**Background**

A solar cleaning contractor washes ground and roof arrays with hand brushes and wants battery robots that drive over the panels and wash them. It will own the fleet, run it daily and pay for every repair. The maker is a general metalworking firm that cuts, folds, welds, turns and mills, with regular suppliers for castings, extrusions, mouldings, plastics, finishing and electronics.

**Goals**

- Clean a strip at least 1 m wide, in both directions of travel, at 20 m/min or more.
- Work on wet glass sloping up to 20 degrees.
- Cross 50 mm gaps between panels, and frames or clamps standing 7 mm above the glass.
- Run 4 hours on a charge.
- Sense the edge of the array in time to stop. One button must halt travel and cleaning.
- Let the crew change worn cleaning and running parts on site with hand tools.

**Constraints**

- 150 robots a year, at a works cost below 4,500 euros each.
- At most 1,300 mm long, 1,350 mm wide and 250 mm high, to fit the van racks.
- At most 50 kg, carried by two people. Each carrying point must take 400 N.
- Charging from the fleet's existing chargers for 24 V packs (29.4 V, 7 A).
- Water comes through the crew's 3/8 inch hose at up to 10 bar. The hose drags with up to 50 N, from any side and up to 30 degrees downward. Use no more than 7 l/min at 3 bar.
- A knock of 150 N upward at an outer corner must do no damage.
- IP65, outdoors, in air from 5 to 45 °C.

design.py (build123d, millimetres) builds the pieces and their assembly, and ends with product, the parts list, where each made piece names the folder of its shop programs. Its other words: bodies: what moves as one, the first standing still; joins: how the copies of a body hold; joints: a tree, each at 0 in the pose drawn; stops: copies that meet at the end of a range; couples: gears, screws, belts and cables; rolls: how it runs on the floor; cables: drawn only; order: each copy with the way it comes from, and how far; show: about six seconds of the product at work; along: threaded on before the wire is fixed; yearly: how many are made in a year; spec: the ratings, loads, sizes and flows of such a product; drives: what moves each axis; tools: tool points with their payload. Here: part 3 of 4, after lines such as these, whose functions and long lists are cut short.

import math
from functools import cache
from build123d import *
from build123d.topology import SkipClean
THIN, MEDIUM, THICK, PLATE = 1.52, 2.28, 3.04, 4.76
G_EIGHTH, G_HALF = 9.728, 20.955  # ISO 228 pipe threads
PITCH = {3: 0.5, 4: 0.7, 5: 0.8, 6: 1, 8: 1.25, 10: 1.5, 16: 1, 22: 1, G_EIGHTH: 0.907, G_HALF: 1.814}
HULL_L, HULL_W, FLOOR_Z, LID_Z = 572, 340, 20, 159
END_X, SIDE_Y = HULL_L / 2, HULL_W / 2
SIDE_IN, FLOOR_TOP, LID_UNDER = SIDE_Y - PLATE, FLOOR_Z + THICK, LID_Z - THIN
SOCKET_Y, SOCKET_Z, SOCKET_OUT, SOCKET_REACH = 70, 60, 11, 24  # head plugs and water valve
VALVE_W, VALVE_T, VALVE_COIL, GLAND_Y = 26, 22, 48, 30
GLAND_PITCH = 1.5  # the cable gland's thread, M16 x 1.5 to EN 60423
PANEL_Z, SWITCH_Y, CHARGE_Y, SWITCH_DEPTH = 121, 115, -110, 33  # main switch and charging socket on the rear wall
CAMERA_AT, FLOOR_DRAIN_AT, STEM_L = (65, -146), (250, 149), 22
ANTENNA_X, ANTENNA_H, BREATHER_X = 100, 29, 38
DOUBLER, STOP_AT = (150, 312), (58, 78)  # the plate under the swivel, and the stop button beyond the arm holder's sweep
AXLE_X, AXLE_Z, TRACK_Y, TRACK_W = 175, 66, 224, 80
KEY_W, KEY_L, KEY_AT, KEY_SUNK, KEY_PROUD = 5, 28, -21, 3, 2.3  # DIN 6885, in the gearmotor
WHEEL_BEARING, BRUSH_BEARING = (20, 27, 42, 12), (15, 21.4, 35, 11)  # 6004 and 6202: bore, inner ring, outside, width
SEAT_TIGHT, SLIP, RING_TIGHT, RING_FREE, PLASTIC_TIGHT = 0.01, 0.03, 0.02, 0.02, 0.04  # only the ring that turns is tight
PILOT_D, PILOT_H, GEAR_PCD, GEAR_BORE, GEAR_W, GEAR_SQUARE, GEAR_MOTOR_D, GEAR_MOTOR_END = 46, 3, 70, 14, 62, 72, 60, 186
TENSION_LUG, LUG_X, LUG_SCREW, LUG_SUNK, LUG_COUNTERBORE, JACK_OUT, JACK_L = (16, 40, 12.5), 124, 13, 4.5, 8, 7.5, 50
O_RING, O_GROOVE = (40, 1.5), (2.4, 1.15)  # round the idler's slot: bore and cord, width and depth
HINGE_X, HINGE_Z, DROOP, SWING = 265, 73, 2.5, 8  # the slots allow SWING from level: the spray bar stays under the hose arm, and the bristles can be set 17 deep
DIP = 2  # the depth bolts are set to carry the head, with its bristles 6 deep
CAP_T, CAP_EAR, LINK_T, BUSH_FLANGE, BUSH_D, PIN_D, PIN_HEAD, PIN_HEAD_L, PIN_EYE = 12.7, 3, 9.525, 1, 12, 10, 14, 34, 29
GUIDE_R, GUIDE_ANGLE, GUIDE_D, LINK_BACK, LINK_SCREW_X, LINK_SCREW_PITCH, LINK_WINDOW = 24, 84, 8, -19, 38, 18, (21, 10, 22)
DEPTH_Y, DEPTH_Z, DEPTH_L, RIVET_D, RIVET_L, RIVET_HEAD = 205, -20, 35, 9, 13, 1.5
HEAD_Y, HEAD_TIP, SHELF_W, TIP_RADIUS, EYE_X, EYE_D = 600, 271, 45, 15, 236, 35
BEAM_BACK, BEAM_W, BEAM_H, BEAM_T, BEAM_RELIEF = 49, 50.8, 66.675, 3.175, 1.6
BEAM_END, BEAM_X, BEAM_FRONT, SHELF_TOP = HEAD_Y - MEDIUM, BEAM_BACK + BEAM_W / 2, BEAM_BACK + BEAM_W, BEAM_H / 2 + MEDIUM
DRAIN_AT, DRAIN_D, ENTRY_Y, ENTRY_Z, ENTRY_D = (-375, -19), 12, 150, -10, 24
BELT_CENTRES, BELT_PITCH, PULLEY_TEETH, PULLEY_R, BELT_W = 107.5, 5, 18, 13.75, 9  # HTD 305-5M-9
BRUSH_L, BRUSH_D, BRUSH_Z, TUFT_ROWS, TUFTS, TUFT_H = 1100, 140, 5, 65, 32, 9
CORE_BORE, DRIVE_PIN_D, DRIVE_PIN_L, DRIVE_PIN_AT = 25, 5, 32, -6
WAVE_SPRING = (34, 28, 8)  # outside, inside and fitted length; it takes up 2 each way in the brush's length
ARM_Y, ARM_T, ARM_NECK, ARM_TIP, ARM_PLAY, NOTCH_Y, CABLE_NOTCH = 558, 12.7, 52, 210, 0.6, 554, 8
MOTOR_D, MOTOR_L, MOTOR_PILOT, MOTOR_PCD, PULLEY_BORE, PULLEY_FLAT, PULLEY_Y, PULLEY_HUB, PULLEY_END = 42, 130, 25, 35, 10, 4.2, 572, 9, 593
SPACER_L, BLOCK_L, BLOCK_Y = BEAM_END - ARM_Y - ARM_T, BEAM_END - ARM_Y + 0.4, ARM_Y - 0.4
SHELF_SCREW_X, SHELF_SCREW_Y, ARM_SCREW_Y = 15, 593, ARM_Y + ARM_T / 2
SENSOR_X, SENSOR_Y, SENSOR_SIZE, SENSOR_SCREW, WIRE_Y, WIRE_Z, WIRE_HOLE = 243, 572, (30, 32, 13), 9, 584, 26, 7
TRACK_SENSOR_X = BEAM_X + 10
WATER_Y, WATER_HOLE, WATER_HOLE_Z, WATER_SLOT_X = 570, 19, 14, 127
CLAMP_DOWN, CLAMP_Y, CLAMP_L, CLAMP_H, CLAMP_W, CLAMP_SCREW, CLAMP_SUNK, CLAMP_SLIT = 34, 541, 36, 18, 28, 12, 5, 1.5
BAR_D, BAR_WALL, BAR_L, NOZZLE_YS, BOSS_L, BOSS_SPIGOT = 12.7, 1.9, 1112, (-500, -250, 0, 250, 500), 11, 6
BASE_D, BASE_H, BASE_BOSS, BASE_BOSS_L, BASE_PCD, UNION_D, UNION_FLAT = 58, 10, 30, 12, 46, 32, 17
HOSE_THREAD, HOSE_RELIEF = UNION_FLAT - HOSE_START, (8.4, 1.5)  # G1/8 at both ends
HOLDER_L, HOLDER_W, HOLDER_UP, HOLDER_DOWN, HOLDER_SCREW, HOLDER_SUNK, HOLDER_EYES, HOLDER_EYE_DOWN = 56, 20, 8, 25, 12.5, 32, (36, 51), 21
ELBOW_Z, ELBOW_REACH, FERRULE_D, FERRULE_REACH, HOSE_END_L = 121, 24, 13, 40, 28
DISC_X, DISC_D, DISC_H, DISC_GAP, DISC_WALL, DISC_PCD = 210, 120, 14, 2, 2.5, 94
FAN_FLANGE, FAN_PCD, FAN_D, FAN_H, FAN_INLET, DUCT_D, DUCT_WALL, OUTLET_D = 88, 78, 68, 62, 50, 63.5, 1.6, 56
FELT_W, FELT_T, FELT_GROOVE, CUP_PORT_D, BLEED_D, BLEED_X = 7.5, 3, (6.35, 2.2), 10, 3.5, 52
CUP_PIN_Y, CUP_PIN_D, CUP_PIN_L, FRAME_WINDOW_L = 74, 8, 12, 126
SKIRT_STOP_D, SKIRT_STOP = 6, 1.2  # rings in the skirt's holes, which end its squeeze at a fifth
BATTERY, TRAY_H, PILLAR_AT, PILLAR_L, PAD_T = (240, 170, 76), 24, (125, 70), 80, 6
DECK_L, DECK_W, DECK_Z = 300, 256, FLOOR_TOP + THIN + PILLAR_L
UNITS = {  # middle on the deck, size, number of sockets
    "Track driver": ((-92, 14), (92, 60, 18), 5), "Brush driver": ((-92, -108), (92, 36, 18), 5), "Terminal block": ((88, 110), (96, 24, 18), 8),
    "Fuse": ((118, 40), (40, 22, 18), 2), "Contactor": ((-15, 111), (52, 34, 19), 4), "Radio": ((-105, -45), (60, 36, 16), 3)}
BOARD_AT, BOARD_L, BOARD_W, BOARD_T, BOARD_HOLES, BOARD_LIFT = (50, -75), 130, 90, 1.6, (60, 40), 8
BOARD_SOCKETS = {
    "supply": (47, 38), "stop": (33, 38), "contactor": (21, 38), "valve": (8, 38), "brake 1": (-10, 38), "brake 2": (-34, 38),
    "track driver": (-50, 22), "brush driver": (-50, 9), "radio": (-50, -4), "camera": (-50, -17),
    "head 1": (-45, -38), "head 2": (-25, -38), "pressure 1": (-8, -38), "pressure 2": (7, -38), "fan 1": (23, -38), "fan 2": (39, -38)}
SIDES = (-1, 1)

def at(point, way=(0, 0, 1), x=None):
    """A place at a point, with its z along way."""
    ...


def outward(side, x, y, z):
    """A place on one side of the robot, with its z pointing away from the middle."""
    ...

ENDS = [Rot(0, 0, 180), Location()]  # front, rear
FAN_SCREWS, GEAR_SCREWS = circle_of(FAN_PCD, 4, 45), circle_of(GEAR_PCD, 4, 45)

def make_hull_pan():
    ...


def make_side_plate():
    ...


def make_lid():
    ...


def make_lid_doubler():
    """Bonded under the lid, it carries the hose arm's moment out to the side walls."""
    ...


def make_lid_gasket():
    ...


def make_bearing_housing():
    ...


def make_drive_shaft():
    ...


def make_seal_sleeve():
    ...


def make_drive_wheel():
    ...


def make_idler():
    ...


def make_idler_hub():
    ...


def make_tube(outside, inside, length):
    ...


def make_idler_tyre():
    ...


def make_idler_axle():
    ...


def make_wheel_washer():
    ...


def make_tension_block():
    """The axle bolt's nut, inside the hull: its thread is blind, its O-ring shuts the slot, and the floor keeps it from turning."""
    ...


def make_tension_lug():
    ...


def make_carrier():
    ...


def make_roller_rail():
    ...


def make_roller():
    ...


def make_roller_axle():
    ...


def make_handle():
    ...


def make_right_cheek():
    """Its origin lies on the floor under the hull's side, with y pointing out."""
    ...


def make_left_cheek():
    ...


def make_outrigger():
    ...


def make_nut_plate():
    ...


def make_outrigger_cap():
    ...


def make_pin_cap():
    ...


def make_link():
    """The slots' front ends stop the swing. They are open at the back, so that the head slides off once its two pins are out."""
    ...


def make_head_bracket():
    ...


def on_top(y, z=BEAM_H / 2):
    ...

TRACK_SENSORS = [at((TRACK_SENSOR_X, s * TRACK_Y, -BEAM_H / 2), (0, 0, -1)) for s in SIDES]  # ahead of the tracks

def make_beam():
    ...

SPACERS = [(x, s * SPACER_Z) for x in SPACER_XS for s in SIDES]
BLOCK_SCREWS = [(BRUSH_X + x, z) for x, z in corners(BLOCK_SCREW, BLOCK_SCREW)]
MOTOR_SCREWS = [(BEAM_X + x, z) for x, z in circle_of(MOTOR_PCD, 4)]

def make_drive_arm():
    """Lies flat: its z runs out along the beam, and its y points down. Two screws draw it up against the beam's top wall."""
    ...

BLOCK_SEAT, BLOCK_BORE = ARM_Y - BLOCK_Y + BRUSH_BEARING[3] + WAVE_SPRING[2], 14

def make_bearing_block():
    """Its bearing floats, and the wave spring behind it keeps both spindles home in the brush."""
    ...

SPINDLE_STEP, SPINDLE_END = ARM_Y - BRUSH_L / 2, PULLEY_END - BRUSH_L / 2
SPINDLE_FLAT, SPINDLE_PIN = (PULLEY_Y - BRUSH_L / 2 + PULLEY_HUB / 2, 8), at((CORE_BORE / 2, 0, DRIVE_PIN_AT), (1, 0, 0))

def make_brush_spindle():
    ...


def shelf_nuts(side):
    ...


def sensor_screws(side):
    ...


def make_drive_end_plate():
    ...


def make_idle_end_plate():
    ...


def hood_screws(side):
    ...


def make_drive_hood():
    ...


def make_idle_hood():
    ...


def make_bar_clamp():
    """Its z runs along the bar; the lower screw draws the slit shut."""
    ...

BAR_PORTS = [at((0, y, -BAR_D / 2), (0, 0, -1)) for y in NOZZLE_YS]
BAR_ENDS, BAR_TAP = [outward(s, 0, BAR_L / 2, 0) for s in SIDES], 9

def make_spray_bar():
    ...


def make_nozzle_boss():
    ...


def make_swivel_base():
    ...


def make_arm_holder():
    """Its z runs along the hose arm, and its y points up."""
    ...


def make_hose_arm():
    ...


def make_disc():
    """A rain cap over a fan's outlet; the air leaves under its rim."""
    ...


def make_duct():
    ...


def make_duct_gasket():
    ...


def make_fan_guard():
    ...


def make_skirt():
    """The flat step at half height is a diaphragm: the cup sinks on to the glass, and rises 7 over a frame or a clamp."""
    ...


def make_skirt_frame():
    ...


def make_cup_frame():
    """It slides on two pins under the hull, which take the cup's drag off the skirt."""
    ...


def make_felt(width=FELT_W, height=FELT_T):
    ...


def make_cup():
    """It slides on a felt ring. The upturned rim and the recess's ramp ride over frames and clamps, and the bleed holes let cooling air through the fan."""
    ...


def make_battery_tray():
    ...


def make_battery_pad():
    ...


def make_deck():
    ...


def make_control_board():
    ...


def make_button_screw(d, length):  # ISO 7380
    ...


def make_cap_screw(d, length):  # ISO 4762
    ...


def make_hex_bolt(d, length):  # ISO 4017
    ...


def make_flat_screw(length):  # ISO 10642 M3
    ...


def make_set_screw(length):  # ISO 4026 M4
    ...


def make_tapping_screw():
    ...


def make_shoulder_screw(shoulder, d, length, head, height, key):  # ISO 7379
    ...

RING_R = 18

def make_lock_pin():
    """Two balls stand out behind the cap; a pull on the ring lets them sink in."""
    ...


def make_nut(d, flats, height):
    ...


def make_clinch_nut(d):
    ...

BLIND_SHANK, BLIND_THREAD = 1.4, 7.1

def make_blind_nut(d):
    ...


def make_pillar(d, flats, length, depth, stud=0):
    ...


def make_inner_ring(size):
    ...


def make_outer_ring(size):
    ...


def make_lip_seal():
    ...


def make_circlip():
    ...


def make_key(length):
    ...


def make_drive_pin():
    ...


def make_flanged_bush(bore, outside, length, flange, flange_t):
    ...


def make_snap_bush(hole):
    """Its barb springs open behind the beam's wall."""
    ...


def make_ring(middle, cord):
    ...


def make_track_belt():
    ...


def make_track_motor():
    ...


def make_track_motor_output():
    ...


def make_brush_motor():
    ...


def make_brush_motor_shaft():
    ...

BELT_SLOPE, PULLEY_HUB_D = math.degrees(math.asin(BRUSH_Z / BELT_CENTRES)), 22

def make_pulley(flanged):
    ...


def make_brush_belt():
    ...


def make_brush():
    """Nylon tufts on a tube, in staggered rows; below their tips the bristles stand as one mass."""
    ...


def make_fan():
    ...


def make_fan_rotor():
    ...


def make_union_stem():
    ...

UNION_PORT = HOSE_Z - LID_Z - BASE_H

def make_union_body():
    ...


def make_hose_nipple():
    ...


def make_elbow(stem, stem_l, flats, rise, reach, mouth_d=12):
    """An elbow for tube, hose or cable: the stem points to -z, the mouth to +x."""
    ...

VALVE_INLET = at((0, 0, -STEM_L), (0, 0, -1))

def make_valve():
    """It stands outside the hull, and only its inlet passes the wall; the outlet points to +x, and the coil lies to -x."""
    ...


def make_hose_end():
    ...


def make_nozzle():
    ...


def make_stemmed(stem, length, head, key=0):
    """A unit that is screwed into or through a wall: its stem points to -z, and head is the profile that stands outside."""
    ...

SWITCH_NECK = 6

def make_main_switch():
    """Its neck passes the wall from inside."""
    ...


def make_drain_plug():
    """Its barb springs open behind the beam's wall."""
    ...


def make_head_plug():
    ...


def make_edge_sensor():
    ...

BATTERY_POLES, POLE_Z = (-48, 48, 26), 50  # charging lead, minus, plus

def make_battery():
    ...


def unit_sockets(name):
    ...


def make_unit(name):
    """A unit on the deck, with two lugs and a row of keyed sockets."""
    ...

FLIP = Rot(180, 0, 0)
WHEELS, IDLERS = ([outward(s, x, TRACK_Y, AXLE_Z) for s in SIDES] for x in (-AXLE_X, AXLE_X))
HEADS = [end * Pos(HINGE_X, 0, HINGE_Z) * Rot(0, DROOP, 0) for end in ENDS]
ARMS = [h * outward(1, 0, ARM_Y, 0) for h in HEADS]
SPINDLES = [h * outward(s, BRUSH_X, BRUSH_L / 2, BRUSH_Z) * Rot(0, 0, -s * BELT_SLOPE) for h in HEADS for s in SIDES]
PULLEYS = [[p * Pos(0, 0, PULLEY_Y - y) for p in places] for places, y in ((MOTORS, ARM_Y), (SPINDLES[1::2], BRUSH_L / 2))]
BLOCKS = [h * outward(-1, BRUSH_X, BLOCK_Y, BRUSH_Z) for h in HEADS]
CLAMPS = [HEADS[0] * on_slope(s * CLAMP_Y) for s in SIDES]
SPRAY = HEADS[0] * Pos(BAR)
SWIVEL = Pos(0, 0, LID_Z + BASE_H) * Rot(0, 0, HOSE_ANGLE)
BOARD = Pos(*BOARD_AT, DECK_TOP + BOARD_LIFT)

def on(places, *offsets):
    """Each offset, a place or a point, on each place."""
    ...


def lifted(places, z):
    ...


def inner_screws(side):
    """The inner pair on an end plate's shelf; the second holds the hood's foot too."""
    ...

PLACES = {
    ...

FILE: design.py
    "Motor screw": on(ARMS, *[(*p, ARM_T) for p in MOTOR_SCREWS]),
    "Motor pulley": PULLEYS[0],
    "Pulley": PULLEYS[1],
    "Pulley screw": on(PULLEYS[0] + PULLEYS[1], at((PULLEY_FLAT + 6, 0, PULLEY_HUB / 2), (1, 0, 0))),
    "Brush belt": on(PULLEYS[0], (BELT_CENTRES / 2, 0, PULLEY_HUB + 1.5 + BELT_W / 2)),
    "Plate spacer": on(ARMS, *[(*p, ARM_T) for p in SPACERS]),
    "Brush spindle": SPINDLES,
    "Drive pin": lifted(on(SPINDLES, SPINDLE_PIN), -(CORE_BORE + DRIVE_PIN_L) / 2),
    "Brush bearing": lifted(SPINDLES, SPINDLE_STEP),
    "Brush": on(SPINDLES[1::2], (0, 0, -BRUSH_L / 2)),
    "Bearing block": BLOCKS,
    "Wave spring": lifted(BLOCKS, BLOCK_SEAT - WAVE_SPRING[2]),
    "Drive end plate": HEADS,
    "Idle end plate": HEADS,
    "Plate screw": on(HEADS, *[outward(s, x, HEAD_Y, z) for s, points in zip(SIDES, (BLOCK_SCREWS, SPACERS)) for x, z in points]),
    "Shelf screw": on(HEADS, *[p for s in SIDES for p in on_top(s * SHELF_SCREW_Y, SHELF_TOP)], *inner_screws(-1)),
    "Arm screw": on(HEADS, *inner_screws(1)),
    "Hood nut": on(on(HEADS, *shelf_nuts(-1), *shelf_nuts(1)), Pos(0, 0, -MEDIUM) * FLIP),
    "Edge sensor": on(HEADS, *[(SENSOR_X, s * SENSOR_Y, BEAM_H / 2) for s in SIDES]),
    "Sensor screw": on(HEADS, *sensor_screws(-1), *sensor_screws(1)),
    "Track sensor": on(HEADS, *TRACK_SENSORS),
    "Drive hood": HEADS,
    "Idle hood": HEADS,
    "Hood screw": on(HEADS, *hood_screws(-1), *hood_screws(1)),
    "Clamp nut": on(CLAMPS, *[Pos(s * CLAMP_SCREW, 0, -THIN) * FLIP for s in SIDES]),
    "Bar clamp": on(CLAMPS, at((0, CLAMP_W / 2, CLAMP_H), (0, -1, 0))),
    "Clamp screw": on(CLAMPS, *[(s * CLAMP_SCREW, 0, 2 * CLAMP_H - CLAMP_SUNK) for s in SIDES]),
    "Spray bar": [SPRAY],
    "Nozzle boss": on([SPRAY], *BAR_PORTS),
    "Nozzle": lifted(on([SPRAY], *BAR_PORTS), BOSS_L),
    "Bar elbow": on([SPRAY], at((0, -BAR_L / 2, 0), (0, -1, 0), (-1, 0, 0))),
    "Bar plug": on([SPRAY], BAR_ENDS[1]),
}
for both, parts in {"Shaft bearing": ("inner", "outer"), "Idler bearing": ("inner", "outer"), "Brush bearing": ("inner", "outer"), "Union": ("stem", "body"),
                    "Track motor": ("output",), "Fan": ("rotor",), "Roller": ("axle",)}.items():
    PLACES.update({f"{both} {part}": PLACES[both] for part in parts})


def placed(name, piece):
    return [place * piece for place in PLACES[name]]


if __name__ == "__main__":
    assembly = Compound(children=[
        *placed("Hull pan", make_hull_pan()),  # Hull pan
        *placed("Side plate", make_side_plate()),  # Side plate
        *placed("Outrigger", make_outrigger()),  # Outrigger
        *placed("Nut plate", make_nut_plate()),  # Nut plate
        *placed("Pin cap", make_pin_cap()),  # Pin cap
        *placed("Outrigger cap", make_outrigger_cap()),  # Outrigger cap
        *placed("Cap screw", make_cap_screw(5, 100)),  # Cap screw
        *placed("Bearing housing", make_bearing_housing()),  # Bearing housing
        *placed("Shaft seal", make_lip_seal()),  # Shaft seal
        *placed("Drive shaft", make_drive_shaft()),  # Drive shaft
        *placed("Shaft bearing inner", make_inner_ring(WHEEL_BEARING)),  # Shaft bearing inner
        *placed("Shaft bearing outer", make_outer_ring(WHEEL_BEARING)),  # Shaft bearing outer
        *placed("Seal sleeve", make_seal_sleeve()),  # Seal sleeve
        *placed("Motor key", make_key(KEY_L)),  # Motor key
        *placed("Track motor", make_track_motor()),  # Track motor
        *placed("Track motor output", make_track_motor_output()),  # Track motor output
        *placed("Housing screw", make_cap_screw(5, 20)),  # Housing screw
        *placed("Drive wheel", make_drive_wheel()),  # Drive wheel
        *placed("Wheel washer", make_wheel_washer()),  # Wheel washer
        *placed("Wheel screw", make_button_screw(8, 16)),  # Wheel screw
        *placed("Idler", make_idler()),  # Idler
        *placed("Idler hub", make_idler_hub()),  # Idler hub
        *placed("Hub screw", make_button_screw(4, 16)),  # Hub screw
        *placed("Idler tyre", make_idler_tyre()),  # Idler tyre
        *placed("Idler bearing inner", make_inner_ring(WHEEL_BEARING)),  # Idler bearing inner
        *placed("Idler bearing outer", make_outer_ring(WHEEL_BEARING)),  # Idler bearing outer
        *placed("Circlip", make_circlip()),  # Circlip
        *placed("Idler axle", make_idler_axle()),  # Idler axle
        *placed("Tension block", make_tension_block()),  # Tension block
        *placed("Slot seal", make_ring(sum(O_RING), O_RING[1])),  # Slot seal
        *placed("Axle bolt", make_button_screw(8, 75)),  # Axle bolt
        *placed("Tension lug", make_tension_lug()),  # Tension lug
        *placed("Lug screw", make_cap_screw(4, 12)),  # Lug screw
        *placed("Jack screw", make_hex_bolt(5, JACK_L)),  # Jack screw
        *placed("Jack nut", make_nut(5, 8, 4.7)),  # Jack nut
        *placed("Carrier", make_carrier()),  # Carrier
        *placed("Roller rail", make_roller_rail()),  # Roller rail
        *placed("Roller", make_roller()),  # Roller
        *placed("Roller axle", make_roller_axle()),  # Roller axle
        *placed("Roller screw", make_button_screw(4, 10)),  # Roller screw
        *placed("Carrier screw", make_button_screw(4, 12)),  # Carrier screw
        *placed("Rail screw", make_button_screw(3, 6)),  # Rail screw
        *placed("Left cheek", make_left_cheek()),  # Left cheek
        *placed("Right cheek", make_right_cheek()),  # Right cheek
        *placed("Foot screw", make_button_screw(3, 6)),  # Foot screw
        *placed("Cheek screw", make_button_screw(4, 8)),  # Cheek screw
        *placed("Handle", make_handle()),  # Handle
        *placed("Handle screw", make_button_screw(5, 10)),  # Handle screw
        *placed("Track belt", make_track_belt()),  # Track belt
        *placed("Fan", make_fan()),  # Fan
        *placed("Fan rotor", make_fan_rotor()),  # Fan rotor
        *placed("Fan guard", make_fan_guard()),  # Fan guard
        *placed("Fan screw", make_button_screw(4, 12)),  # Fan screw
        *placed("Duct", make_duct()),  # Duct
        *placed("Pressure sensor", make_stemmed(8, 9, [(18, 0), (18, 22, 1), (9, 22), (9, 28)])),  # Pressure sensor
        *placed("Sensor nut", make_nut(8, 13, 4)),  # Sensor nut
        *placed("Skirt", make_skirt()),  # Skirt
        *placed("Skirt frame", make_skirt_frame()),  # Skirt frame
        *placed("Skirt stop", make_tube(SKIRT_STOP_D, 3.2, SKIRT_STOP)),  # Skirt stop
        *placed("Skirt screw", make_button_screw(3, 8)),  # Skirt screw
        *placed("Cup frame", make_cup_frame()),  # Cup frame
        *placed("Cup pin", make_stemmed(5, 6, [(CUP_PIN_D, 0), (CUP_PIN_D, CUP_PIN_L, 0.5)], 4)),  # Cup pin
        *placed("Cup", make_cup()),  # Cup
        *placed("Cup felt", make_felt()),  # Cup felt
        *placed("Cup screw", make_flat_screw(8)),  # Cup screw
        *placed("Floor drain", make_stemmed(16, THICK, [(20, 0), (20, 3, 1)], 6)),  # Floor drain

        *placed("Head socket", make_stemmed(16, STEM_L, [(20, 0), (20, 3), (12, 3), (12, 10, 0.5)])),  # Head socket
        *placed("Head plug", make_head_plug()),  # Head plug
        *placed("Valve", make_valve()),  # Valve
        *placed("Valve gland", make_elbow(16, STEM_L, 19, SOCKET_OUT, SOCKET_REACH)),  # Valve gland
        *placed("Hose end", make_hose_end()),  # Hose end
        *placed("Stop button", make_stemmed(16, STEM_L, [(20, 0), (20, 5), (12, 5), (12, 10), (28, 10), (28, 18, 2.5)])),  # Stop button
        *placed("Stop nut", make_nut(16, 24, 8)),  # Stop nut
        *placed("Main switch", make_main_switch()),  # Main switch
        *placed("Switch nut", make_nut(22, 27, 4)),  # Switch nut
        *placed("Charge socket", make_stemmed(16, STEM_L, [(20, 0), (20, 3), (18, 3), (18, 12, 1)])),  # Charge socket
        *placed("Camera", make_stemmed(16, STEM_L, [(21, 0), (21, 3, 1)])),  # Camera
        *placed("Panel nut", make_nut(16, 24, 8)),  # Panel nut
        *placed("Gland nut", make_nut(16, 24, 8)),  # Gland nut
        *placed("Battery tray", make_battery_tray()),  # Battery tray
        *placed("Pillar", make_pillar(5, 8, PILLAR_L, 12)),  # Pillar
        *placed("Pillar screw", make_button_screw(5, 12)),  # Pillar screw
        *placed("Battery", make_battery()),  # Battery
        *placed("Battery pad", make_battery_pad()),  # Battery pad
        *placed("Deck", make_deck()),  # Deck
        *placed("Deck screw", make_button_screw(5, 12)),  # Deck screw
        *placed("Track driver", make_unit("Track driver")),  # Track driver
        *placed("Brush driver", make_unit("Brush driver")),  # Brush driver
        *placed("Terminal block", make_unit("Terminal block")),  # Terminal block
        *placed("Fuse", make_unit("Fuse")),  # Fuse
        *placed("Contactor", make_unit("Contactor")),  # Contactor
        *placed("Radio", make_unit("Radio")),  # Radio
        *placed("Unit screw", make_button_screw(3, 6)),  # Unit screw
        *placed("Board spacer", make_pillar(3, 5.5, BOARD_LIFT, 6, 4)),  # Board spacer
        *placed("Control board", make_control_board()),  # Control board
        *placed("Board screw", make_button_screw(3, 6)),  # Board screw
        *placed("Lid", make_lid()),  # Lid
        *placed("Lid doubler", make_lid_doubler()),  # Lid doubler
        *placed("Lid gasket", make_lid_gasket()),  # Lid gasket
        *placed("Duct gasket", make_duct_gasket()),  # Duct gasket
        *placed("Blind nut", make_blind_nut(4)),  # Blind nut
        *placed("Lid screw", make_button_screw(4, 10)),  # Lid screw
        *placed("Disc", make_disc()),  # Disc
        *placed("Disc screw", make_tapping_screw()),  # Disc screw
        *placed("Antenna", make_stemmed(8, 8, [(18, 0), (18, 3), (17, 3), (17, ANTENNA_H - 3), (12, ANTENNA_H)])),  # Antenna
        *placed("Breather", make_stemmed(8, 11, [(16, 0), (16, 3), (13, 3), (13, 5), (16, 5), (16, 10, 1.5)])),  # Breather
        *placed("Lid nut", make_nut(8, 13, 4)),  # Lid nut
        *placed("Swivel base", make_swivel_base()),  # Swivel base
        *placed("Base screw", make_button_screw(4, 10)),  # Base screw
        *placed("Swivel elbow", make_elbow(G_HALF, 9, 24, LID_Z - BASE_BOSS_L - ELBOW_Z, FERRULE_REACH, FERRULE_D)),  # Swivel elbow
        *placed("Union stem", make_union_stem()),  # Union stem
        *placed("Union body", make_union_body()),  # Union body
        *placed("Arm holder", make_arm_holder()),  # Arm holder
        *placed("Holder screw", make_cap_screw(5, 30)),  # Holder screw
        *placed("Holder set screw", make_set_screw(4)),  # Holder set screw
        *placed("Hose arm", make_hose_arm()),  # Hose arm
        *placed("Hose nipple", make_hose_nipple()),  # Hose nipple
        *placed("Beam", make_beam()),  # Beam
        *placed("Head bracket", make_head_bracket()),  # Head bracket
        *placed("Bracket screw", make_cap_screw(6, 20)),  # Bracket screw
        *placed("Link", make_link()),  # Link
        *placed("Link screw", make_cap_screw(6, 16)),  # Link screw
        *placed("Hinge bush", make_flanged_bush(PIN_D, BUSH_D + PLASTIC_TIGHT, 9, 18, BUSH_FLANGE)),  # Hinge bush
        *placed("Hinge pin", make_lock_pin()),  # Hinge pin
        *placed("Pull ring", make_ring(2 * RING_R, 2.4)),  # Pull ring
        *placed("Hinge screw", make_shoulder_screw(PIN_D, 8, 13.25, 16, 7, 5)),  # Hinge screw
        *placed("Guide screw", make_shoulder_screw(GUIDE_D, 6, 11.25, 13, 5.5, 4)),  # Guide screw
        *placed("Depth bolt", make_hex_bolt(6, DEPTH_L)),  # Depth bolt
        *placed("Rivet nut", make_flanged_bush(6, RIVET_D, RIVET_L, 13, RIVET_HEAD)),  # Rivet nut
        *placed("Wire bush", make_snap_bush(WIRE_HOLE)),  # Wire bush
        *placed("Tube bush", make_snap_bush(WATER_HOLE)),  # Tube bush
        *placed("Depth nut", make_nut(6, 10, 5.2)),  # Depth nut
        *placed("Entry bush", make_snap_bush(ENTRY_D)),  # Entry bush
        *placed("Drain plug", make_drain_plug()),  # Drain plug
        *placed("Drive arm", make_drive_arm()),  # Drive arm
        *placed("Brush motor", make_brush_motor()),  # Brush motor
        *placed("Brush motor shaft", make_brush_motor_shaft()),  # Brush motor shaft
        *placed("Motor screw", make_button_screw(4, 20)),  # Motor screw
        *placed("Motor pulley", make_pulley(False)),  # Motor pulley
        *placed("Pulley", make_pulley(True)),  # Pulley
        *placed("Pulley screw", make_set_screw(6)),  # Pulley screw
        *placed("Brush belt", make_brush_belt()),  # Brush belt
        *placed("Plate spacer", make_pillar(4, 7, SPACER_L, 10, 8)),  # Plate spacer
        *placed("Brush spindle", make_brush_spindle()),  # Brush spindle
        *placed("Drive pin", make_drive_pin()),  # Drive pin
        *placed("Brush bearing inner", make_inner_ring(BRUSH_BEARING)),  # Brush bearing inner
        *placed("Brush bearing outer", make_outer_ring(BRUSH_BEARING)),  # Brush bearing outer
        *placed("Brush", make_brush()),  # Brush
        *placed("Bearing block", make_bearing_block()),  # Bearing block
        *placed("Wave spring", make_tube(*WAVE_SPRING)),  # Wave spring
        *placed("Drive end plate", make_drive_end_plate()),  # Drive end plate
        *placed("Idle end plate", make_idle_end_plate()),  # Idle end plate
        *placed("Plate screw", make_button_screw(4, 10)),  # Plate screw
        *placed("Shelf screw", make_button_screw(3, 8)),  # Shelf screw
        *placed("Arm screw", make_button_screw(3, 12)),  # Arm screw
        *placed("Edge sensor", make_edge_sensor()),  # Edge sensor
        *placed("Sensor screw", make_button_screw(3, 6)),  # Sensor screw
        *placed("Track sensor", make_stemmed(16, STEM_L, [(20, 0), (20, 3, 0.5)])),  # Track sensor
        *placed("Drive hood", make_drive_hood()),  # Drive hood
        *placed("Idle hood", make_idle_hood()),  # Idle hood
        *placed("Hood nut", make_clinch_nut(3)),  # Hood nut
        *placed("Hood screw", make_button_screw(3, 6)),  # Hood screw
        *placed("Clamp nut", make_clinch_nut(4)),  # Clamp nut
        *placed("Bar clamp", make_bar_clamp()),  # Bar clamp
        *placed("Clamp screw", make_cap_screw(4, 35)),  # Clamp screw
        *placed("Spray bar", make_spray_bar()),  # Spray bar
        *placed("Nozzle boss", make_nozzle_boss()),  # Nozzle boss
        *placed("Nozzle", make_nozzle()),  # Nozzle
        *placed("Bar elbow", make_elbow(G_EIGHTH, 7, 12, WATER_Y - BAR_L / 2, ELBOW_REACH)),  # Bar elbow
        *placed("Bar plug", make_stemmed(G_EIGHTH, 7, [(12, 0), (12, 1.5)], 5)),  # Bar plug
    ])


# ---- The product

def copies(*names, part=0, of=1):
    """The copies of these pieces; with of, that share of them: one side's, one head's or one corner's."""
    return [f"{name}-{k + 1}" for name in names for k in range(part * len(PLACES[name]) // of, (part + 1) * len(PLACES[name]) // of)]


def place_of(copy):
    name, _, number = copy.rpartition("-")
    return PLACES[name][int(number) - 1]


def way_of(place, way=(0, 0, 1)):
    return [round(v, 6) for v in (place * Pos(way)).position - place.position]


def put(names, way=(0, 0, 1), travel=45):
    """Steps that bring these copies in along a way of their own; those that share it go together."""
    steps = {}
    for copy in copies(names) if isinstance(names, str) else names:
        steps.setdefault(tuple(way_of(place_of(copy), way)), []).append(copy)
    return [{"put": group, "from": list(side), "travel": travel} for side, group in steps.items()]


def put_bearing(name, numbers, way):
    return [{"put": [f"{name} inner-{k}", f"{name} outer-{k}"], "from": way_of(PLACES[name][k - 1], way), "travel": 50} for k in numbers]


def put_unit(names, way, travel):
    return [{"put": names, "from": way_of(place_of(names[0]), way), "travel": travel}]


def aside(name, first, steps, way, travel):
    """A group that is built on its first copy, and then brought in."""
    return [{"group": name, "steps": [{"put": [first]}, *steps]}, {"put": ["@" + name], "from": way_of(place_of(first), way), "travel": travel}]


X, Y, Z, BACK_X, BACK_Y, BACK_Z = (1, 0, 0), (0, 1, 0), (0, 0, 1), (-1, 0, 0), (0, -1, 0), (0, 0, -1)
SIDE_NAMES, END_NAMES = ("left", "right"), ("front", "rear")


def track_steps(k):
    own, n, side = (lambda *names: copies(*names, part=k, of=2)), k + 1, SIDE_NAMES[k]
    rails, roller_screws = own("Roller rail"), own("Roller screw")
    shaft = aside(f"{side} shaft", f"Drive shaft-{n}", [
        *put_bearing("Shaft bearing", [2 * n - 1], BACK_Z), *put_bearing("Shaft bearing", [2 * n], Z), *put(own("Seal sleeve")), *put(own("Motor key"))], BACK_Z, 80)
    hub = aside(f"{side} hub", f"Idler hub-{n}", [*put_bearing("Idler bearing", [2 * n, 2 * n - 1], BACK_Z), *put(own("Circlip"), BACK_Z)], BACK_Z, 60)
    rollers = aside(f"{side} rollers", rails[0], [*put(own("Roller axle")), *put(roller_screws[:3]), *put(own("Roller"), Z, 90), *put(rails[1:], BACK_Z), *put(roller_screws[3:])], BACK_Y, 40)
    return [
        *aside(f"{side} axle box", f"Bearing housing-{n}", [*put(own("Shaft seal"), BACK_Z), *shaft], Z, 60),
        *put_unit(own("Track motor", "Track motor output"), BACK_Z, 45), *put(own("Housing screw")),
        *aside(f"{side} lug", f"Tension lug-{n}", [*put(own("Jack nut")), *put(own("Jack screw"))], Z, 30), *put(own("Lug screw")),
        *aside(f"{side} block", f"Tension block-{n}", put(own("Slot seal"), BACK_Z), Z, 45), *put(own("Idler axle")),
        *aside(f"{side} idler", f"Idler-{n}", [
            {"put": own("Idler tyre"), "in_place": "wound"},  # rings that are stretched over the rim
            *hub, *put(own("Hub screw"))], Z, 70),
        *put([f"Wheel washer-{n + 2}"]), *put(own("Axle bolt"), Z, 120),
        *aside(f"{side} carrier", f"Carrier-{n}", [*rollers, *put(own("Carrier screw")), *put(own("Rail screw")), *put(own("Left cheek", "Right cheek")), *put(own("Foot screw")),
                                                   *put(own("Handle"), Y), *put(own("Handle screw"))], Y, 100),
        *put(own("Cheek screw")),
        # The belt is laid round the loose drive wheel, and both slide on, or off, together while the idler is slack
        *aside(f"{side} belt", f"Drive wheel-{n}", [{"put": own("Track belt"), "in_place": "wound"}], Z, 110), *put([f"Wheel washer-{n}"]), *put(own("Wheel screw"))]


def head_steps(k):
    own, n, end = (lambda *names: copies(*names, part=k, of=2)), k + 1, END_NAMES[k]
    spindles, pins, plate_screws, sensors, sensor_screws = own("Brush spindle"), own("Drive pin"), own("Plate screw"), own("Edge sensor"), own("Sensor screw")
    pulleys, set_screws = own("Motor pulley", "Pulley"), [f"Pulley screw-{n}", f"Pulley screw-{n + 2}"]
    arm_screws, shelf_screws, hood_nuts = own("Arm screw"), own("Shelf screw"), own("Hood nut")
    idle_spindle, drive_spindle = (aside(f"{end} spindle {j + 1}", spindles[j], [*put(pins[j:j + 1]), *put_bearing("Brush bearing", [2 * n - 1 + j], Z)], way, 50) for j, way in enumerate((Z, BACK_Z)))
    drive = aside(f"{end} drive", f"Drive arm-{n}", [
        *drive_spindle, *put_unit(own("Brush motor", "Brush motor shaft"), BACK_Z, 45),
        *put(own("Motor screw")),  # started before the belt covers their heads, and tightened past it with the motor drawn back in its slots
        *put(own("Plate spacer")), *put(pulleys), *put(set_screws),
        {"put": own("Brush belt"), "in_place": "wound"}], Z, 190)  # looped round the brush's pulley, and slid on to the motor's, which has no flanges
    drive_end = aside(f"{end} drive end", f"Drive end plate-{n}", [*put(hood_nuts[3:]), *put(sensors[1:], BACK_Z), *put(sensor_screws[2:])], Y, 60)
    idle_end = aside(f"{end} idle end", f"Idle end plate-{n}", [
        *put(hood_nuts[:3]), *put(sensors[:1], BACK_Z), *put(sensor_screws[:2]), *put(own("Bearing block"), BACK_Z, 60), *put(plate_screws[:4]), *put(own("Wave spring"), BACK_Z)], BACK_Y, 90)
    hoods = put(own("Idle hood", "Drive hood"), Z, 60)
    spray = []
    if k == 0:
        hoods = [step for j, hood in enumerate(own("Idle hood", "Drive hood")) for step in aside(f"hood {j + 1}", hood, put(copies("Clamp nut", part=j, of=2)), Z, 60)]
        spray = [*aside("spray bar", "Spray bar-1", [*put("Nozzle boss"), *put("Nozzle"), *put(["Bar clamp-1"]), *put(["Bar clamp-2"], BACK_Z), *put("Bar elbow"), *put("Bar plug")], X, 40), *put("Clamp screw")]
    return [
        *put(own("Guide screw")),
        *aside(f"{end} head", f"Beam-{n}", [
            *put(own("Head bracket"), BACK_X), *put(own("Bracket screw"), Z, 70), *put(own("Link")), *put(own("Link screw")), *put(own("Hinge bush")),
            *put(own("Rivet nut")), *put(own("Depth nut")), *put(own("Depth bolt")), *put(own("Wire bush")), *put(copies("Tube bush")[k:]), *put(own("Entry bush")), *put(own("Drain plug")),
            *put(own("Track sensor")), *drive, *drive_end, *put(plate_screws[4:]), *put(own("Brush"), BACK_Z, 40), *idle_spindle, *idle_end,
            *put(shelf_screws[:5] + arm_screws[:1]), *hoods, *put(shelf_screws[5:] + arm_screws[1:]), *put(own("Hood screw")), *spray], X, 80),
        *put(("Hinge pin", "Hinge screw")[k])]


def cup_steps(k):
    own = lambda *names: copies(*names, part=k, of=2)
    return [*put_unit(own("Fan", "Fan rotor"), Z, 140), *put(own("Fan guard")), *put(own("Fan screw")), *put(own("Duct")), *put(own("Pressure sensor")), *put(own("Sensor nut")), *put(own("Cup pin")),
            *aside(f"{END_NAMES[k]} skirt", f"Skirt-{k + 1}", [*put(own("Skirt stop"), Z, 20), *put(own("Cup frame")), *put(own("Skirt frame"))], BACK_Z, 30), *put(own("Skirt screw")),
            *put(own("Cup"), BACK_Z), *put(own("Cup screw")), *put(own("Cup felt"), BACK_Z)]


# Screws in wheels, pulleys, rollers and heads and the guide screws are set in medium threadlocker, and pipe threads in sealant.
ORDER = [
    {"put": ["Hull pan-1"]}, *put(["Side plate-1"]), *put(["Side plate-2"], BACK_Z), *put("Blind nut"), *put("Nut plate"), *put("Outrigger"), *put("Pin cap"), *put("Outrigger cap"), *put("Cap screw", Z, 110),
    *put("Main switch", BACK_Z),
    *[step for name in ("Switch nut", "Head socket", "Valve", "Valve gland", "Charge socket", "Camera", "Panel nut", "Gland nut", "Head plug", "Hose end", "Floor drain") for step in put(name, Z, 30)],
    *track_steps(0), *track_steps(1),
    *cup_steps(0), *cup_steps(1),
    *put("Battery tray", Z, 140), *put("Pillar"), *put("Pillar screw"), *put("Battery", Z, 140),
    *aside("deck", "Deck-1", [*put("Battery pad"), *put(copies(*UNITS)), *put("Unit screw"), *put("Board spacer"), *put("Control board"), *put("Board screw")], Z, 60), *put("Deck screw"),
    *aside("lid", "Lid-1", [
        *put("Lid doubler", BACK_Z), *put("Lid gasket"), *put("Duct gasket"), *put("Stop button"), *put("Stop nut"), *put("Breather"), *put(copies("Lid nut")[2:]), *put("Swivel base"), *put("Base screw"),
        *put("Swivel elbow"), *put_unit(copies("Union stem", "Union body"), Z, 30), *put("Arm holder"), *put("Holder screw"), *put("Disc"), *put("Disc screw"),
        *put("Antenna"), *put(copies("Lid nut")[:2])], Z, 60), *put("Lid screw"),
    *aside("hose arm", "Hose arm-1", put("Hose nipple"), Z, 80), *put("Holder set screw"), *head_steps(0), *head_steps(1), {"put": copies("Pull ring"), "in_place": "threaded"}]


def made(names, material, finish):
    return {name: {"folder": name.lower().replace(" ", "_"), "material": material, "finish": finish} for name in names}


def standard(name, *pieces):
    return {piece: {"bought": name, "finish": "stainless steel", "material": "stainless steel 304"} for piece in pieces}


def unit(name, material, finish, grams, *threads, **more):
    return {"bought": name, "material": material, "finish": finish, "grams": grams, **({"threads": [t for some in threads for t in some]} if threads else {}), **more}


def male(d, length, pitch=None):
    return [{"male": True, "d": d, "pitch": pitch or PITCH[d], "from": [0, 0, 0], "to": [0, 0, -length]}]


def female(d, depth, *places):
    return [{"male": False, "d": d, "pitch": PITCH[d], "from": list(p.position), "to": list((p * Pos(0, 0, -depth)).position)} for p in places]


ALLOY, BLACK, STEEL, BRIGHT = "aluminium 6061-T6", "black plastic", "stainless steel", "aluminium"
TRACK_RATED, TRACK_PEAK = 15.3, 22.9  # N m: the motor's 0.46 at 8 A and 0.69 at 12 A, through a gear that passes on 80%
TRACK_MOTOR = f"brushless right-angle gear motor 24 V 120 W 8 A, 41.6:1, {TRACK_RATED} N m at 60 rpm, hollow shaft 14, Hall sensors, encoder, power-off brake, IP65"
BRUSH_MOTOR = "brushless planetary gear motor 42 mm, 24 V 50 W 3 A, 12:1, 1.6 N m at 250 rpm, IP65"
FAN, UNION = "brushless suction fan motor 24 V 100 W, 5 kPa at 30000 rpm, for wet air, with impeller and driver", "rotary union G1/2 with a G1/8 side port, 10 bar, with bearings and seal"
HOSE = "crimped on braided DN6 hose for 20 bar at 90 C"
SENSOR = "narrow-beam ultrasonic distance sensor 300 kHz, 20 to 150 mm, 5 V, IP67"
PIECES = {
    **made(["Hull pan", "Side plate", "Lid", "Deck", "Battery tray", "Carrier", "Left cheek", "Right cheek", "Roller rail", "Drive end plate", "Idle end plate", "Drive hood", "Idle hood",
            "Fan guard", "Skirt frame", "Cup frame", "Lid doubler", "Nut plate"], "aluminium 5052-H32", BRIGHT),
    **made(["Outrigger", "Beam", "Duct"], "aluminium 6063-T6", BRIGHT),
    **made(["Outrigger cap", "Pin cap", "Link", "Head bracket", "Bearing housing", "Drive wheel", "Idler hub", "Idler axle", "Tension block", "Tension lug", "Handle", "Drive arm", "Bearing block",
            "Swivel base", "Arm holder"], ALLOY, BRIGHT),
    **made(["Drive shaft", "Seal sleeve", "Roller axle", "Brush spindle"], "stainless steel 303", STEEL),
    **made(["Wheel washer", "Spray bar", "Nozzle boss", "Hose arm"], "stainless steel 304", STEEL),
    **made(["Idler", "Roller"], "acetal (POM)", "white plastic"), **made(["Bar clamp", "Cup"], "acetal (POM)", BLACK),
    **made(["Idler tyre", "Skirt"], "rubber EPDM", "black rubber"), **made(["Lid gasket", "Duct gasket", "Battery pad"], "foam", "black rubber"),
    **made(["Disc"], "PA12", "#34373b plastic"), **made(["Control board"], "FR4", "green plastic"),
    **standard("ISO7380 M3x6", "Rail screw", "Board screw", "Sensor screw", "Foot screw", "Unit screw", "Hood screw"), **standard("ISO7380 M3x8", "Skirt screw", "Shelf screw"),
    **standard("ISO7380 M3x12", "Arm screw"), **standard("ISO10642 M3x8", "Cup screw"), **standard("ISO7380 M4x8", "Cheek screw"), **standard("ISO7380 M4x10", "Roller screw", "Plate screw", "Lid screw", "Base screw"),
    **standard("ISO7380 M4x12", "Carrier screw", "Fan screw"), **standard("ISO7380 M4x16", "Hub screw"), **standard("ISO7380 M4x20", "Motor screw"),
    **standard("ISO7380 M5x10", "Handle screw"), **standard("ISO7380 M5x12", "Pillar screw", "Deck screw"), **standard("ISO7380 M8x16", "Wheel screw"), **standard("ISO7380 M8x75", "Axle bolt"),
    **standard("ISO4762 M4x12", "Lug screw"), **standard("ISO4762 M4x35", "Clamp screw"), **standard("ISO4762 M5x100", "Cap screw"), **standard("ISO4762 M5x20", "Housing screw"),
    **standard("ISO4762 M5x30", "Holder screw"), **standard("ISO4762 M6x16", "Link screw"), **standard("ISO4762 M6x20", "Bracket screw"),
    **standard(f"ISO4017 M5x{JACK_L}", "Jack screw"), **standard(f"ISO4017 M6x{DEPTH_L}", "Depth bolt"), **standard("ISO4032 M5", "Jack nut"), **standard("ISO4032 M6", "Depth nut"),
    **standard("ISO4035 M8", "Sensor nut", "Lid nut"), **standard("ISO4035 M16x1", "Panel nut", "Stop nut"), **standard(f"ISO4035 M16x{GLAND_PITCH}", "Gland nut"),
    **standard("CLINCH M3", "Hood nut"), **standard("CLINCH M4", "Clamp nut"),
    **standard("ISO4026 M4x4", "Holder set screw"), **standard("ISO4026 M4x6", "Pulley screw"), **standard("TAPPING 2.9x9.5", "Disc screw"), **standard("ISO2338 5x32", "Drive pin"),
    # The bearings are sealed on both sides, and of hardened stainless steel 440C
    **standard("BEARING 6004", "Shaft bearing inner", "Shaft bearing outer", "Idler bearing inner", "Idler bearing outer"), **standard("BEARING 6202", "Brush bearing inner", "Brush bearing outer"),
    "Motor key": unit("parallel key DIN 6885 A 5 x 5 x 28", "stainless steel 304", STEEL, 5),
    "Slot seal": {"bought": "ORING 40x1.5", "material": "rubber EPDM", "finish": "black rubber"},
    "Hinge pin": unit("ball lock pin 10 x 25, released by its ring", "stainless steel 420", STEEL, 55),
    "Wave spring": unit("wave spring for a 35 bore, free length 15, 70 N at 8", "stainless spring steel 301", STEEL, 5),
    "Cup pin": unit("locating pin 8 x 12 with an M5 stud and a hexagon socket", "stainless steel 303", STEEL, 5, male(5, 6)),
    "Cup felt": unit(f"polyester felt strip {FELT_W} x {FELT_T}, cut to length", "felt", "#55575a rubber", 4),
    "Floor drain": unit("one-way drain plug M16 x 1, IP65", "PA6", BLACK, 2, male(16, THICK)),
    "Skirt stop": unit("spacer ring 3.2 x 6 x 1.2", "stainless steel 304", STEEL, 0.2),
    "Blind nut": unit("blind self-clinching nut M4", "stainless steel 303", STEEL, 1.5, female(4, BLIND_THREAD, Pos(0, 0, -BLIND_SHANK) * FLIP)),
    "Switch nut": unit("panel nut M22 x 1", "stainless steel 304", STEEL, 8, female(22, 4, Pos(0, 0, 4))),
    "Circlip": unit("circlip DIN 472 42 x 1.75", "stainless spring steel 301", STEEL, 5, flexible=True),
    "Shaft seal": unit("lip seal DIN 3760 25 x 35 x 7", "rubber NBR", "black rubber", 6),
    "Guide screw": unit("shoulder screw ISO 7379 8 x 16 M6", "stainless steel 304", STEEL, 13.5, male(6, 11.25)),
    "Hinge screw": unit("shoulder screw ISO 7379 10 x 16 M8", "stainless steel 304", "blackened steel", 22.5, male(8, 13.25)),
    "Hinge bush": unit("flanged polymer plain bearing 10 x 12 x 10", "PA6", BLACK, 1),
    "Rivet nut": unit("blind rivet nut M6, flat head", "stainless steel 304", STEEL, 4, female(6, RIVET_L + RIVET_HEAD, Pos(0, 0, RIVET_HEAD))),
    "Wire bush": unit("snap-in cable bush for a 7 mm hole", "PA6", BLACK, 0.2),
    "Tube bush": unit("snap-in cable bush for a 19 mm hole", "PA6", BLACK, 1),
    "Entry bush": unit("snap-in cable bush for a 24 mm hole", "PA6", BLACK, 1),
    "Pull ring": unit("split ring 38", "stainless steel 304", STEEL, 3),
    "Drain plug": unit("snap-in blanking plug for a 12 mm hole", "LDPE", "white plastic", 4),
    "Pillar": unit("hexagon spacer M5 x 80, tapped at both ends", ALLOY, BRIGHT, 11, female(5, 12, Pos(0, 0, PILLAR_L), FLIP)),
    "Board spacer": unit("hexagon spacer M3 x 8, male and female", "stainless steel 303", STEEL, 2, male(3, 4), female(3, 6, Pos(0, 0, BOARD_LIFT))),
    "Plate spacer": unit("hexagon spacer M4 x 27, male and female", "stainless steel 303", STEEL, 9, male(4, 8), female(4, 10, Pos(0, 0, SPACER_L))),
    "Track belt": unit("steel-corded polyurethane timing belt T10-1080, 80 wide, with K10 guide and ribbed rubber tread", "rubber", "#2b2d31 rubber", 880),
    "Track motor": unit(TRACK_MOTOR, ALLOY, "black paint", 2300, female(5, 12, *[Pos(*p) for p in GEAR_SCREWS])), "Track motor output": unit(TRACK_MOTOR, "steel C45", "blackened steel", 200),
    "Brush motor": unit(BRUSH_MOTOR, ALLOY, "black paint", 760, female(4, 10, *[Pos(x - BEAM_X, y) for x, y in MOTOR_SCREWS])), "Brush motor shaft": unit(BRUSH_MOTOR, "stainless steel 420", STEEL, 40),
    **{name: unit(f"timing pulley HTD 5M, 18 teeth, bore 10, {kind} flanges", ALLOY, BRIGHT, grams, female(4, 6, at((PULLEY_HUB_D / 2, 0, PULLEY_HUB / 2), X)))
       for name, kind, grams in (("Pulley", "with", 26), ("Motor pulley", "without", 22))},
    "Brush belt": unit("timing belt HTD 305-5M-9", "rubber", "black rubber", 12),
    "Brush": unit("roller brush 140 x 1100, 0.2 mm nylon bristles on a 60 mm aluminium core, with notched nylon end bushes of bore 25", "PA6", "#08090b rubber", 1900),
    "Fan": unit(FAN, "PA6-GF30", BLACK, 330, female(4, 8, *[Pos(*p) * FLIP for p in FAN_SCREWS])), "Fan rotor": unit(FAN, ALLOY, BRIGHT, 50),
    "Pressure sensor": unit("vacuum sensor 0 to -10 kPa, 5 V, M8", "stainless steel 304", STEEL, 30, male(8, 9)),
    "Edge sensor": unit(SENSOR, "ABS", BLACK, 18, female(3, 6, *[Pos(0, s * SENSOR_SCREW) for s in SIDES])),
    "Track sensor": unit(f"{SENSOR}, M16", "ABS", BLACK, 15, male(16, STEM_L)),
    "Camera": unit("line-following camera 5 V with its own light, M16, IP67", ALLOY, BLACK, 20, male(16, STEM_L)),
    "Head socket": unit("panel socket M16, 14 poles, 5 A, keyed, IP67", "PA6", BLACK, 15, male(16, STEM_L)),
    "Head plug": unit("angled push-pull plug, 14 poles, 5 A, keyed, IP67", "PA6", BLACK, 20),
    "Stop button": unit("latching emergency stop button 24 V 3 A, M16, IP65", "PA6", "#c0281e plastic", 20, male(16, STEM_L)),
    "Main switch": unit("battery main switch 32 V 50 A, M22 neck, IP65", "PA6", BLACK, 90, [{**male(22, THICK)[0], "from": [0, 0, SWITCH_NECK]}]),
    "Charge socket": unit("charging socket 29.4 V 7 A, M16, with cap", "PA6", BLACK, 15, male(16, STEM_L)),
    "Antenna": unit("stub antenna, M8 stem", "ABS", BLACK, 14, male(8, 8)), "Breather": unit("membrane vent M8, IP67", "stainless steel 304", STEEL, 10, male(8, 11)),
    "Battery": unit("lithium battery pack 24 V 40 Ah, 40 A, of 56 cells 21700, with protection board, thermistor and a fused charging port", "ABS", "#2456a6 plastic", 4600),
    "Track driver": unit("two-channel brushless motor driver 24 V 2 x 15 A", ALLOY, "black paint", 190), "Brush driver": unit("two-channel brushless motor driver 24 V 2 x 6 A, with a 15 A fuse", ALLOY, "black paint", 110),
    "Terminal block": unit("two-pole distribution terminal block 60 A, with branch fuses of 3 A and 2 x 7.5 A", "PA6", "grey plastic", 80), "Fuse": unit("fuse holder with a 32 V 40 A blade fuse", "PA6", BLACK, 30),
    "Contactor": unit("power relay 24 V 60 A, coil 2 W", "PA6", BLACK, 70), "Radio": unit("radio and 4G module 5 V 2 W", ALLOY, BRIGHT, 50),
    "Valve": unit("solenoid water valve 24 V 5 W, normally closed, 10 bar, IP67, M16 bulkhead inlet G1/8, outlet push-in 8", "PPS-GF40", BLACK, 100, male(16, STEM_L), female(G_EIGHTH, 9, VALVE_INLET)),
    "Valve gland": unit(f"elbow cable gland M16 x {GLAND_PITCH}, IP68", "PA6", BLACK, 12, male(16, STEM_L, GLAND_PITCH)),
    "Union stem": unit(UNION, "stainless steel 304", STEEL, 50, male(G_HALF, 9)),
    "Union body": unit(UNION, ALLOY, BRIGHT, 130, female(5, 6.6, at((UNION_FLAT, 0, UNION_PORT - HOLDER_SCREW), X)), female(G_EIGHTH, HOSE_THREAD + 0.6, at((UNION_FLAT, 0, UNION_PORT), X))),
    "Hose nipple": unit("tail for 3/8 inch hose, G1/8 female", "stainless steel 304", STEEL, 12, female(G_EIGHTH, HOSE_THREAD + 0.6, Pos(0, 0, 0.6))),
    "Swivel elbow": unit(f"swivelling elbow G1/2, {HOSE}", "stainless steel 304", STEEL, 55, male(G_HALF, 9)),
    "Hose end": unit(f"swivelling end G1/8, {HOSE}", "stainless steel 304", STEEL, 22, male(G_EIGHTH, 7)),
    "Bar elbow": unit("push-in elbow G1/8 for 8 mm tube", "PA6", BLACK, 10, male(G_EIGHTH, 7)), "Bar plug": unit("blanking plug G1/8", "PA6", BLACK, 1, male(G_EIGHTH, 7)),
    "Nozzle": unit("flat fan nozzle G1/8, 110 degrees, 1.2 mm, 1.2 l/min at 3 bar", "stainless steel 304", STEEL, 7, male(G_EIGHTH, 5)),
}


def hinge(name, parent, place, way=Z, **more):
    return {"name": name, "type": "hinge", "on": parent, "moves": name, "at": list(place.position), "axis": way_of(place, way), **more}


def pairs(first, second, kind):
    """Joins each copy of the first piece to its own copy of the second."""
    a, b = (copies(name) if isinstance(name, str) else name for name in (first, second))
    return [[copy, b[k * len(b) // len(a)], kind] for k, copy in enumerate(a)]


BODIES, JOINTS, COUPLES, DRIVE_LIST, STOPS = {"hull": []}, [], [], [], []
for k, (side, end) in enumerate(zip(SIDE_NAMES, END_NAMES)):
    own, n = (lambda *names: copies(*names, part=k, of=2)), k + 1
    track, idler, head, brush, pulley, fan = f"{side} track", f"{side} idler", f"{end} head", f"{end} brush", f"{end} pulley", f"{end} fan"
    BODIES[track] = own("Drive wheel", "Drive shaft", "Motor key", "Seal sleeve", "Shaft bearing inner", "Track motor output", "Wheel screw") + [f"Wheel washer-{n}"]
    BODIES[idler] = own("Idler", "Idler hub", "Hub screw", "Idler tyre", "Idler bearing outer", "Circlip")
    BODIES[head] = own("Beam", "Head bracket", "Bracket screw", "Link", "Link screw", "Hinge bush", "Rivet nut", "Depth bolt", "Depth nut", "Wire bush", "Entry bush",
                       "Drain plug", "Drive arm", "Brush motor", "Motor screw", "Wave spring", "Track sensor",
                       "Brush belt", "Plate spacer", "Brush bearing outer", "Bearing block", "Drive end plate", "Idle end plate", "Plate screw", "Shelf screw", "Arm screw", "Edge sensor",
                       "Sensor screw", "Drive hood", "Idle hood", "Hood nut", "Hood screw")
    BODIES[brush] = own("Brush", "Brush spindle", "Drive pin", "Brush bearing inner", "Pulley") + [f"Pulley screw-{n + 2}"]
    BODIES[pulley] = own("Brush motor shaft", "Motor pulley") + [f"Pulley screw-{n}"]
    BODIES[fan] = own("Fan rotor")
    forward = (0, 0, -SIDES[k])
    JOINTS += [hinge(track, "hull", WHEELS[k], forward), hinge(idler, "hull", IDLERS[k], forward),
               hinge(head, "hull", HEADS[k], BACK_Y, range=[-DIP, DROOP + SWING], holds_by="load"),  # its weight presses the bristles in until the depth bolts carry it
               hinge(brush, head, PLACES["Brush"][k], BACK_Z), hinge(pulley, head, PULLEYS[0][k], BACK_Z), hinge(fan, "hull", PLACES["Fan"][k])]
    STOPS += [{"joint": head, "at": DROOP + SWING, "between": [own("Link")[0], own("Guide screw")[1]]}, {"joint": head, "at": -DIP, "between": [own("Depth bolt")[0], own("Outrigger")[0]]}]
    COUPLES += [{"follows": idler, "drive": track, "between": [f"Drive wheel-{n}", own("Idler tyre")[0]], "belt": f"Track belt-{n}"},
                # The motor's pulley drives the brush; the drive is listed at the brush, where it is rated
                {"follows": pulley, "drive": brush, "between": [f"Pulley-{n}", f"Motor pulley-{n}"], "belt": f"Brush belt-{n}"}]
    DRIVE_LIST += [{"joint": track, "by": own("Track motor", "Track motor output"), "rated": TRACK_RATED, "peak": TRACK_PEAK, "speed": 360, "brake": True},
                   {"joint": brush, "by": own("Brush motor", "Brush motor shaft"), "rated": 1.5, "peak": 2.5, "speed": 1500, "brake": False},
                   {"joint": fan, "by": own("Fan", "Fan rotor"), "rated": 0.024, "peak": 0.036, "speed": 180000, "brake": False}]
    for j, roller in enumerate(own("Roller")):
        name = f"{side} roller {j + 1}"
        BODIES[name] = [roller]
        JOINTS.append(hinge(name, "hull", place_of(roller), (0, 0, -SIDES[k])))
BODIES["front head"] += copies("Tube bush", "Clamp nut", "Bar clamp", "Clamp screw", "Spray bar", "Nozzle boss", "Nozzle", "Bar elbow", "Bar plug")
BODIES["hose swivel"] = copies("Union body", "Arm holder", "Holder screw", "Holder set screw", "Hose arm", "Hose nipple")
JOINTS.append(hinge("hose swivel", "hull", SWIVEL, holds_by="load"))  # the hose's pull swings it

JOINS = [
    *pairs("Side plate", "Hull pan", "weld"),  # TIG, along the outside corners, and dressed flush under the lid
    *pairs("Nozzle boss", "Spray bar", "solder"),  # silver braze by torch
    *pairs("Shaft seal", "Bearing housing", "press"), *pairs("Shaft bearing inner", "Drive shaft", "press"),
    *pairs("Shaft bearing outer", "Bearing housing", "glue"), *pairs("Seal sleeve", "Drive shaft", "glue"), *pairs(copies("Brush bearing outer")[1::2], "Drive arm", "glue"),  # retaining compound
    *pairs("Idler bearing outer", "Idler hub", "press"), *pairs("Circlip", "Idler hub", "snap"), *pairs("Brush bearing inner", "Brush spindle", "press"),
    *pairs("Drive pin", "Brush spindle", "press"), *pairs("Hinge bush", "Link", "press"), *pairs("Hinge pin", "Pin cap", "snap"), *pairs("Pull ring", "Hinge pin", "linked"),
    *pairs("Cup felt", "Cup", "press"),
    *pairs("Lid doubler", "Lid", "glue"),  # structural epoxy over its whole face
    *pairs("Idler tyre", "Idler", "press"),  # held by its stretch between the rim's lips
    *pairs("Head plug", "Head socket", "press"),  # held by the plug's own latch
    *pairs("Rivet nut", "Beam", "crimp"),  # its shank bulges behind the wall as it is set
    *[join for name in ("Entry bush", "Wire bush", "Tube bush", "Drain plug") for join in pairs(name, "Beam", "snap")],
    *pairs("Duct", "Fan", "glue"),  # polyurethane sealant
    *pairs("Lid gasket", "Lid", "glue"), *pairs("Duct gasket", "Lid", "glue"), *pairs("Battery pad", "Deck", "glue"),
    *pairs(copies("Blind nut")[:4], "Hull pan", "press"), *pairs(copies("Blind nut")[4:], ["Side plate-1", "Side plate-2"], "press"),
    *pairs("Hood nut", [f"{end} end plate-{n}" for n in (1, 2) for end in ("Idle", "Drive")], "press"), *pairs("Clamp nut", ["Idle hood-1", "Drive hood-1"], "press"),
    *pairs("Bar clamp", "Spray bar", "clamp")]


def run(d, hull, head=None, *inside, finish="black rubber"):
    """A cable along straight runs with round corners: its points in the hull, then those in a head's frame."""
    points = [("hull", Vector(p)) for p in hull] + [(f"{END_NAMES[head]} head", (HEADS[head] * Pos(p)).position) for p in inside]
    ways = [(b - a).normalized() for (_, a), (_, b) in zip(points, points[1:])]
    through = [(*points[0], ways[0])]
    for (body, corner), (after, _), a, b in zip(points[1:], points[2:], ways, ways[1:]):
        back = max(3.5 * d * math.tan(math.radians(a.get_angle(b)) / 2), d)
        through += [(body, corner - a * back, a), (after, corner + b * back, b)]
    through.append((*points[-1], ways[-1]))
    return {"d": d, "finish": finish, "through": [[body, [round(v, 2) for v in p], [round(v, 4) for v in way]] for body, p, way in through]}


def wire(d, start, end, finish="black rubber", by=()):
    """A lead that rises from one terminal, crosses under the lid and comes down on the other."""
    z = LEAD_Z[d]
    start, end = ([(x, y, z if h is None else h) for x, y, h in side] for side in (start, end))
    start, end = (side + [(*side[-1][:2], z)] * (side[-1][2] != z) for side in (start, end))
    return run(d, start + [(*p, z) for p in by] + end[::-1], finish=finish)


def socket(name, k):
    return [tuple((PLACES[name][0] * Pos(unit_sockets(name)[k])).position)]


def pad(name):
    return [tuple((BOARD * Pos(*BOARD_SOCKETS[name], BOARD_T)).position)]


def pole(k):
    return [(x, BATTERY_POLES[k], FLOOR_TOP + THIN + POLE_Z) for x in (BATTERY[0] / 2 + 6, DECK_L / 2 + 6)]


def on_wall(y, depth=STEM_L):
    return [(END_X - depth, y, PANEL_Z), (END_X - depth - 18, y, PANEL_Z), (END_X - depth - 60, y, None)]


def at_end(k, *points):
    return [tuple((ENDS[k] * Pos(p)).position) for p in points]


def motor_lead(k, off, rise):
    return [(x, SIDES[k] * (SIDE_IN - GEAR_W / 2 + off), AXLE_Z) for x in (GEAR_MOTOR_END - AXLE_X, GEAR_MOTOR_END - AXLE_X + rise)]


def head_lead(k, off):
    return at_end(k, (END_X - STEM_L, SOCKET_Y + off, SOCKET_Z), (END_X - STEM_L - 22, SOCKET_Y + off, SOCKET_Z))

def fan_lead(k, y):
    return at_end(k, (DISC_X - FAN_D / 2 - 6, y, FLOOR_TOP + 52))


def across_hinge(k, side, z, x=0):
    return at_end(k, *[(END_X + SOCKET_OUT + x, side * y, SOCKET_Z + z) for y in (SOCKET_Y + SOCKET_REACH, ENTRY_Y - 15)])


def to_track_sensor(side, y):
    return (TRACK_SENSOR_X, y, 12), (TRACK_SENSOR_X, side * TRACK_Y, 12), (TRACK_SENSOR_X, side * TRACK_Y, STEM_L - BEAM_H / 2)


def to_sensor(side):
    return (BEAM_X, side * WIRE_Y, WIRE_Z), (SENSOR_X - SENSOR_SIZE[0] / 2, side * WIRE_Y, WIRE_Z + 3.5)


LEAD_Z, RED, BLUE, ENTRY = {2: 138, 3: 141, 4: 144, 5: 147, 6: 147.5}, "#b8261c rubber", "#2a6fd0 plastic", (BEAM_X - 4, ENTRY_Y + 15)
STOP_LOOP, ANTENNA_LOOPS = [(83, -100), (135, -100), (135, STOP_AT[1])], ([(-125, 80), (-40, 80), (-40, 30)], [(-105, -100), (125, -100), (125, -25)])
# Supply rails
#   24 V, 40 A: battery, fuse, main switch, terminal block (6 mm2). From the block's own fuses: the control board (2 A) and both fans (4.2 A each).
#   24 V switched, 30 A: block, contactor, track driver (2 x 8 A, 12 A peak) and brush driver (2 x 3 A, 5 A peak).
#   24 V stop circuit, 1 A: board, stop button, then the contactor's coil and both brakes. The button drops all three; the fans run on.
#   5 V, 1 A, from the board: encoders, edge and track sensors, pressure sensors, camera, radio. 3.3 V, 0.1 A, on the board: controller and inertial unit.
# Track motors: phases and Hall sensors from the track driver; brake and encoder from the board. Brush motors: from the brush driver, by the head plugs.
# Edge sensors (the array's borders) and track sensors (a drop ahead of either track): from the board, by the head plugs. Fans: speed from the board.
# Valve: from the board, through its gland. The charging socket goes to the battery's protection board. Leads and hose to the lid have slack to lift it 200.
# Plugs on the board, one for each pin-out. With 24 V: supply JST VH 2, stop XH 2, contactor XH 3, valve XH 4, brakes XH 6.
#   Without: motor drivers PH 3, radio and camera PH 4, fans PH 5, heads PH 6, pressure sensors ZH 3.
CABLES = [
    wire(5, pole(2), socket("Fuse", 0), RED), wire(5, socket("Fuse", 1), on_wall(SWITCH_Y - 9, SWITCH_DEPTH), RED),
    wire(5, on_wall(SWITCH_Y + 9, SWITCH_DEPTH), socket("Terminal block", 7), RED),
    wire(5, pole(1), socket("Terminal block", 6)), wire(4, pole(0), on_wall(CHARGE_Y)), wire(5, socket("Terminal block", 0), socket("Contactor", 3), RED),
    wire(5, socket("Contactor", 0), socket("Track driver", 0), RED), wire(5, socket("Terminal block", 1), socket("Track driver", 1)),
    wire(4, socket("Contactor", 1), socket("Brush driver", 1), RED), wire(4, socket("Terminal block", 2), socket("Brush driver", 2), by=[(-35, 20)]),
    wire(4, socket("Terminal block", 3), pad("supply")), wire(3, pad("stop"), [(STOP_AT[0] + 8, STOP_AT[1], None)], by=STOP_LOOP), wire(3, pad("contactor"), socket("Contactor", 2)),
    wire(3, pad("valve"), at_end(0, *[(END_X - STEM_L - x, GLAND_Y, SOCKET_Z) for x in (0, 14)]), by=[(-DISC_X, -GLAND_Y - 18)]),
    run(3, at_end(0, *[(END_X + SOCKET_OUT, y, SOCKET_Z) for y in (GLAND_Y - SOCKET_REACH, VALVE_COIL - SOCKET_Y)])),
    wire(3, pad("track driver"), socket("Track driver", 2)), wire(3, pad("brush driver"), socket("Brush driver", 3)), wire(3, pad("radio"), socket("Radio", 2)),
    wire(3, pad("camera"), [(*CAMERA_AT, FLOOR_Z + STEM_L)]),
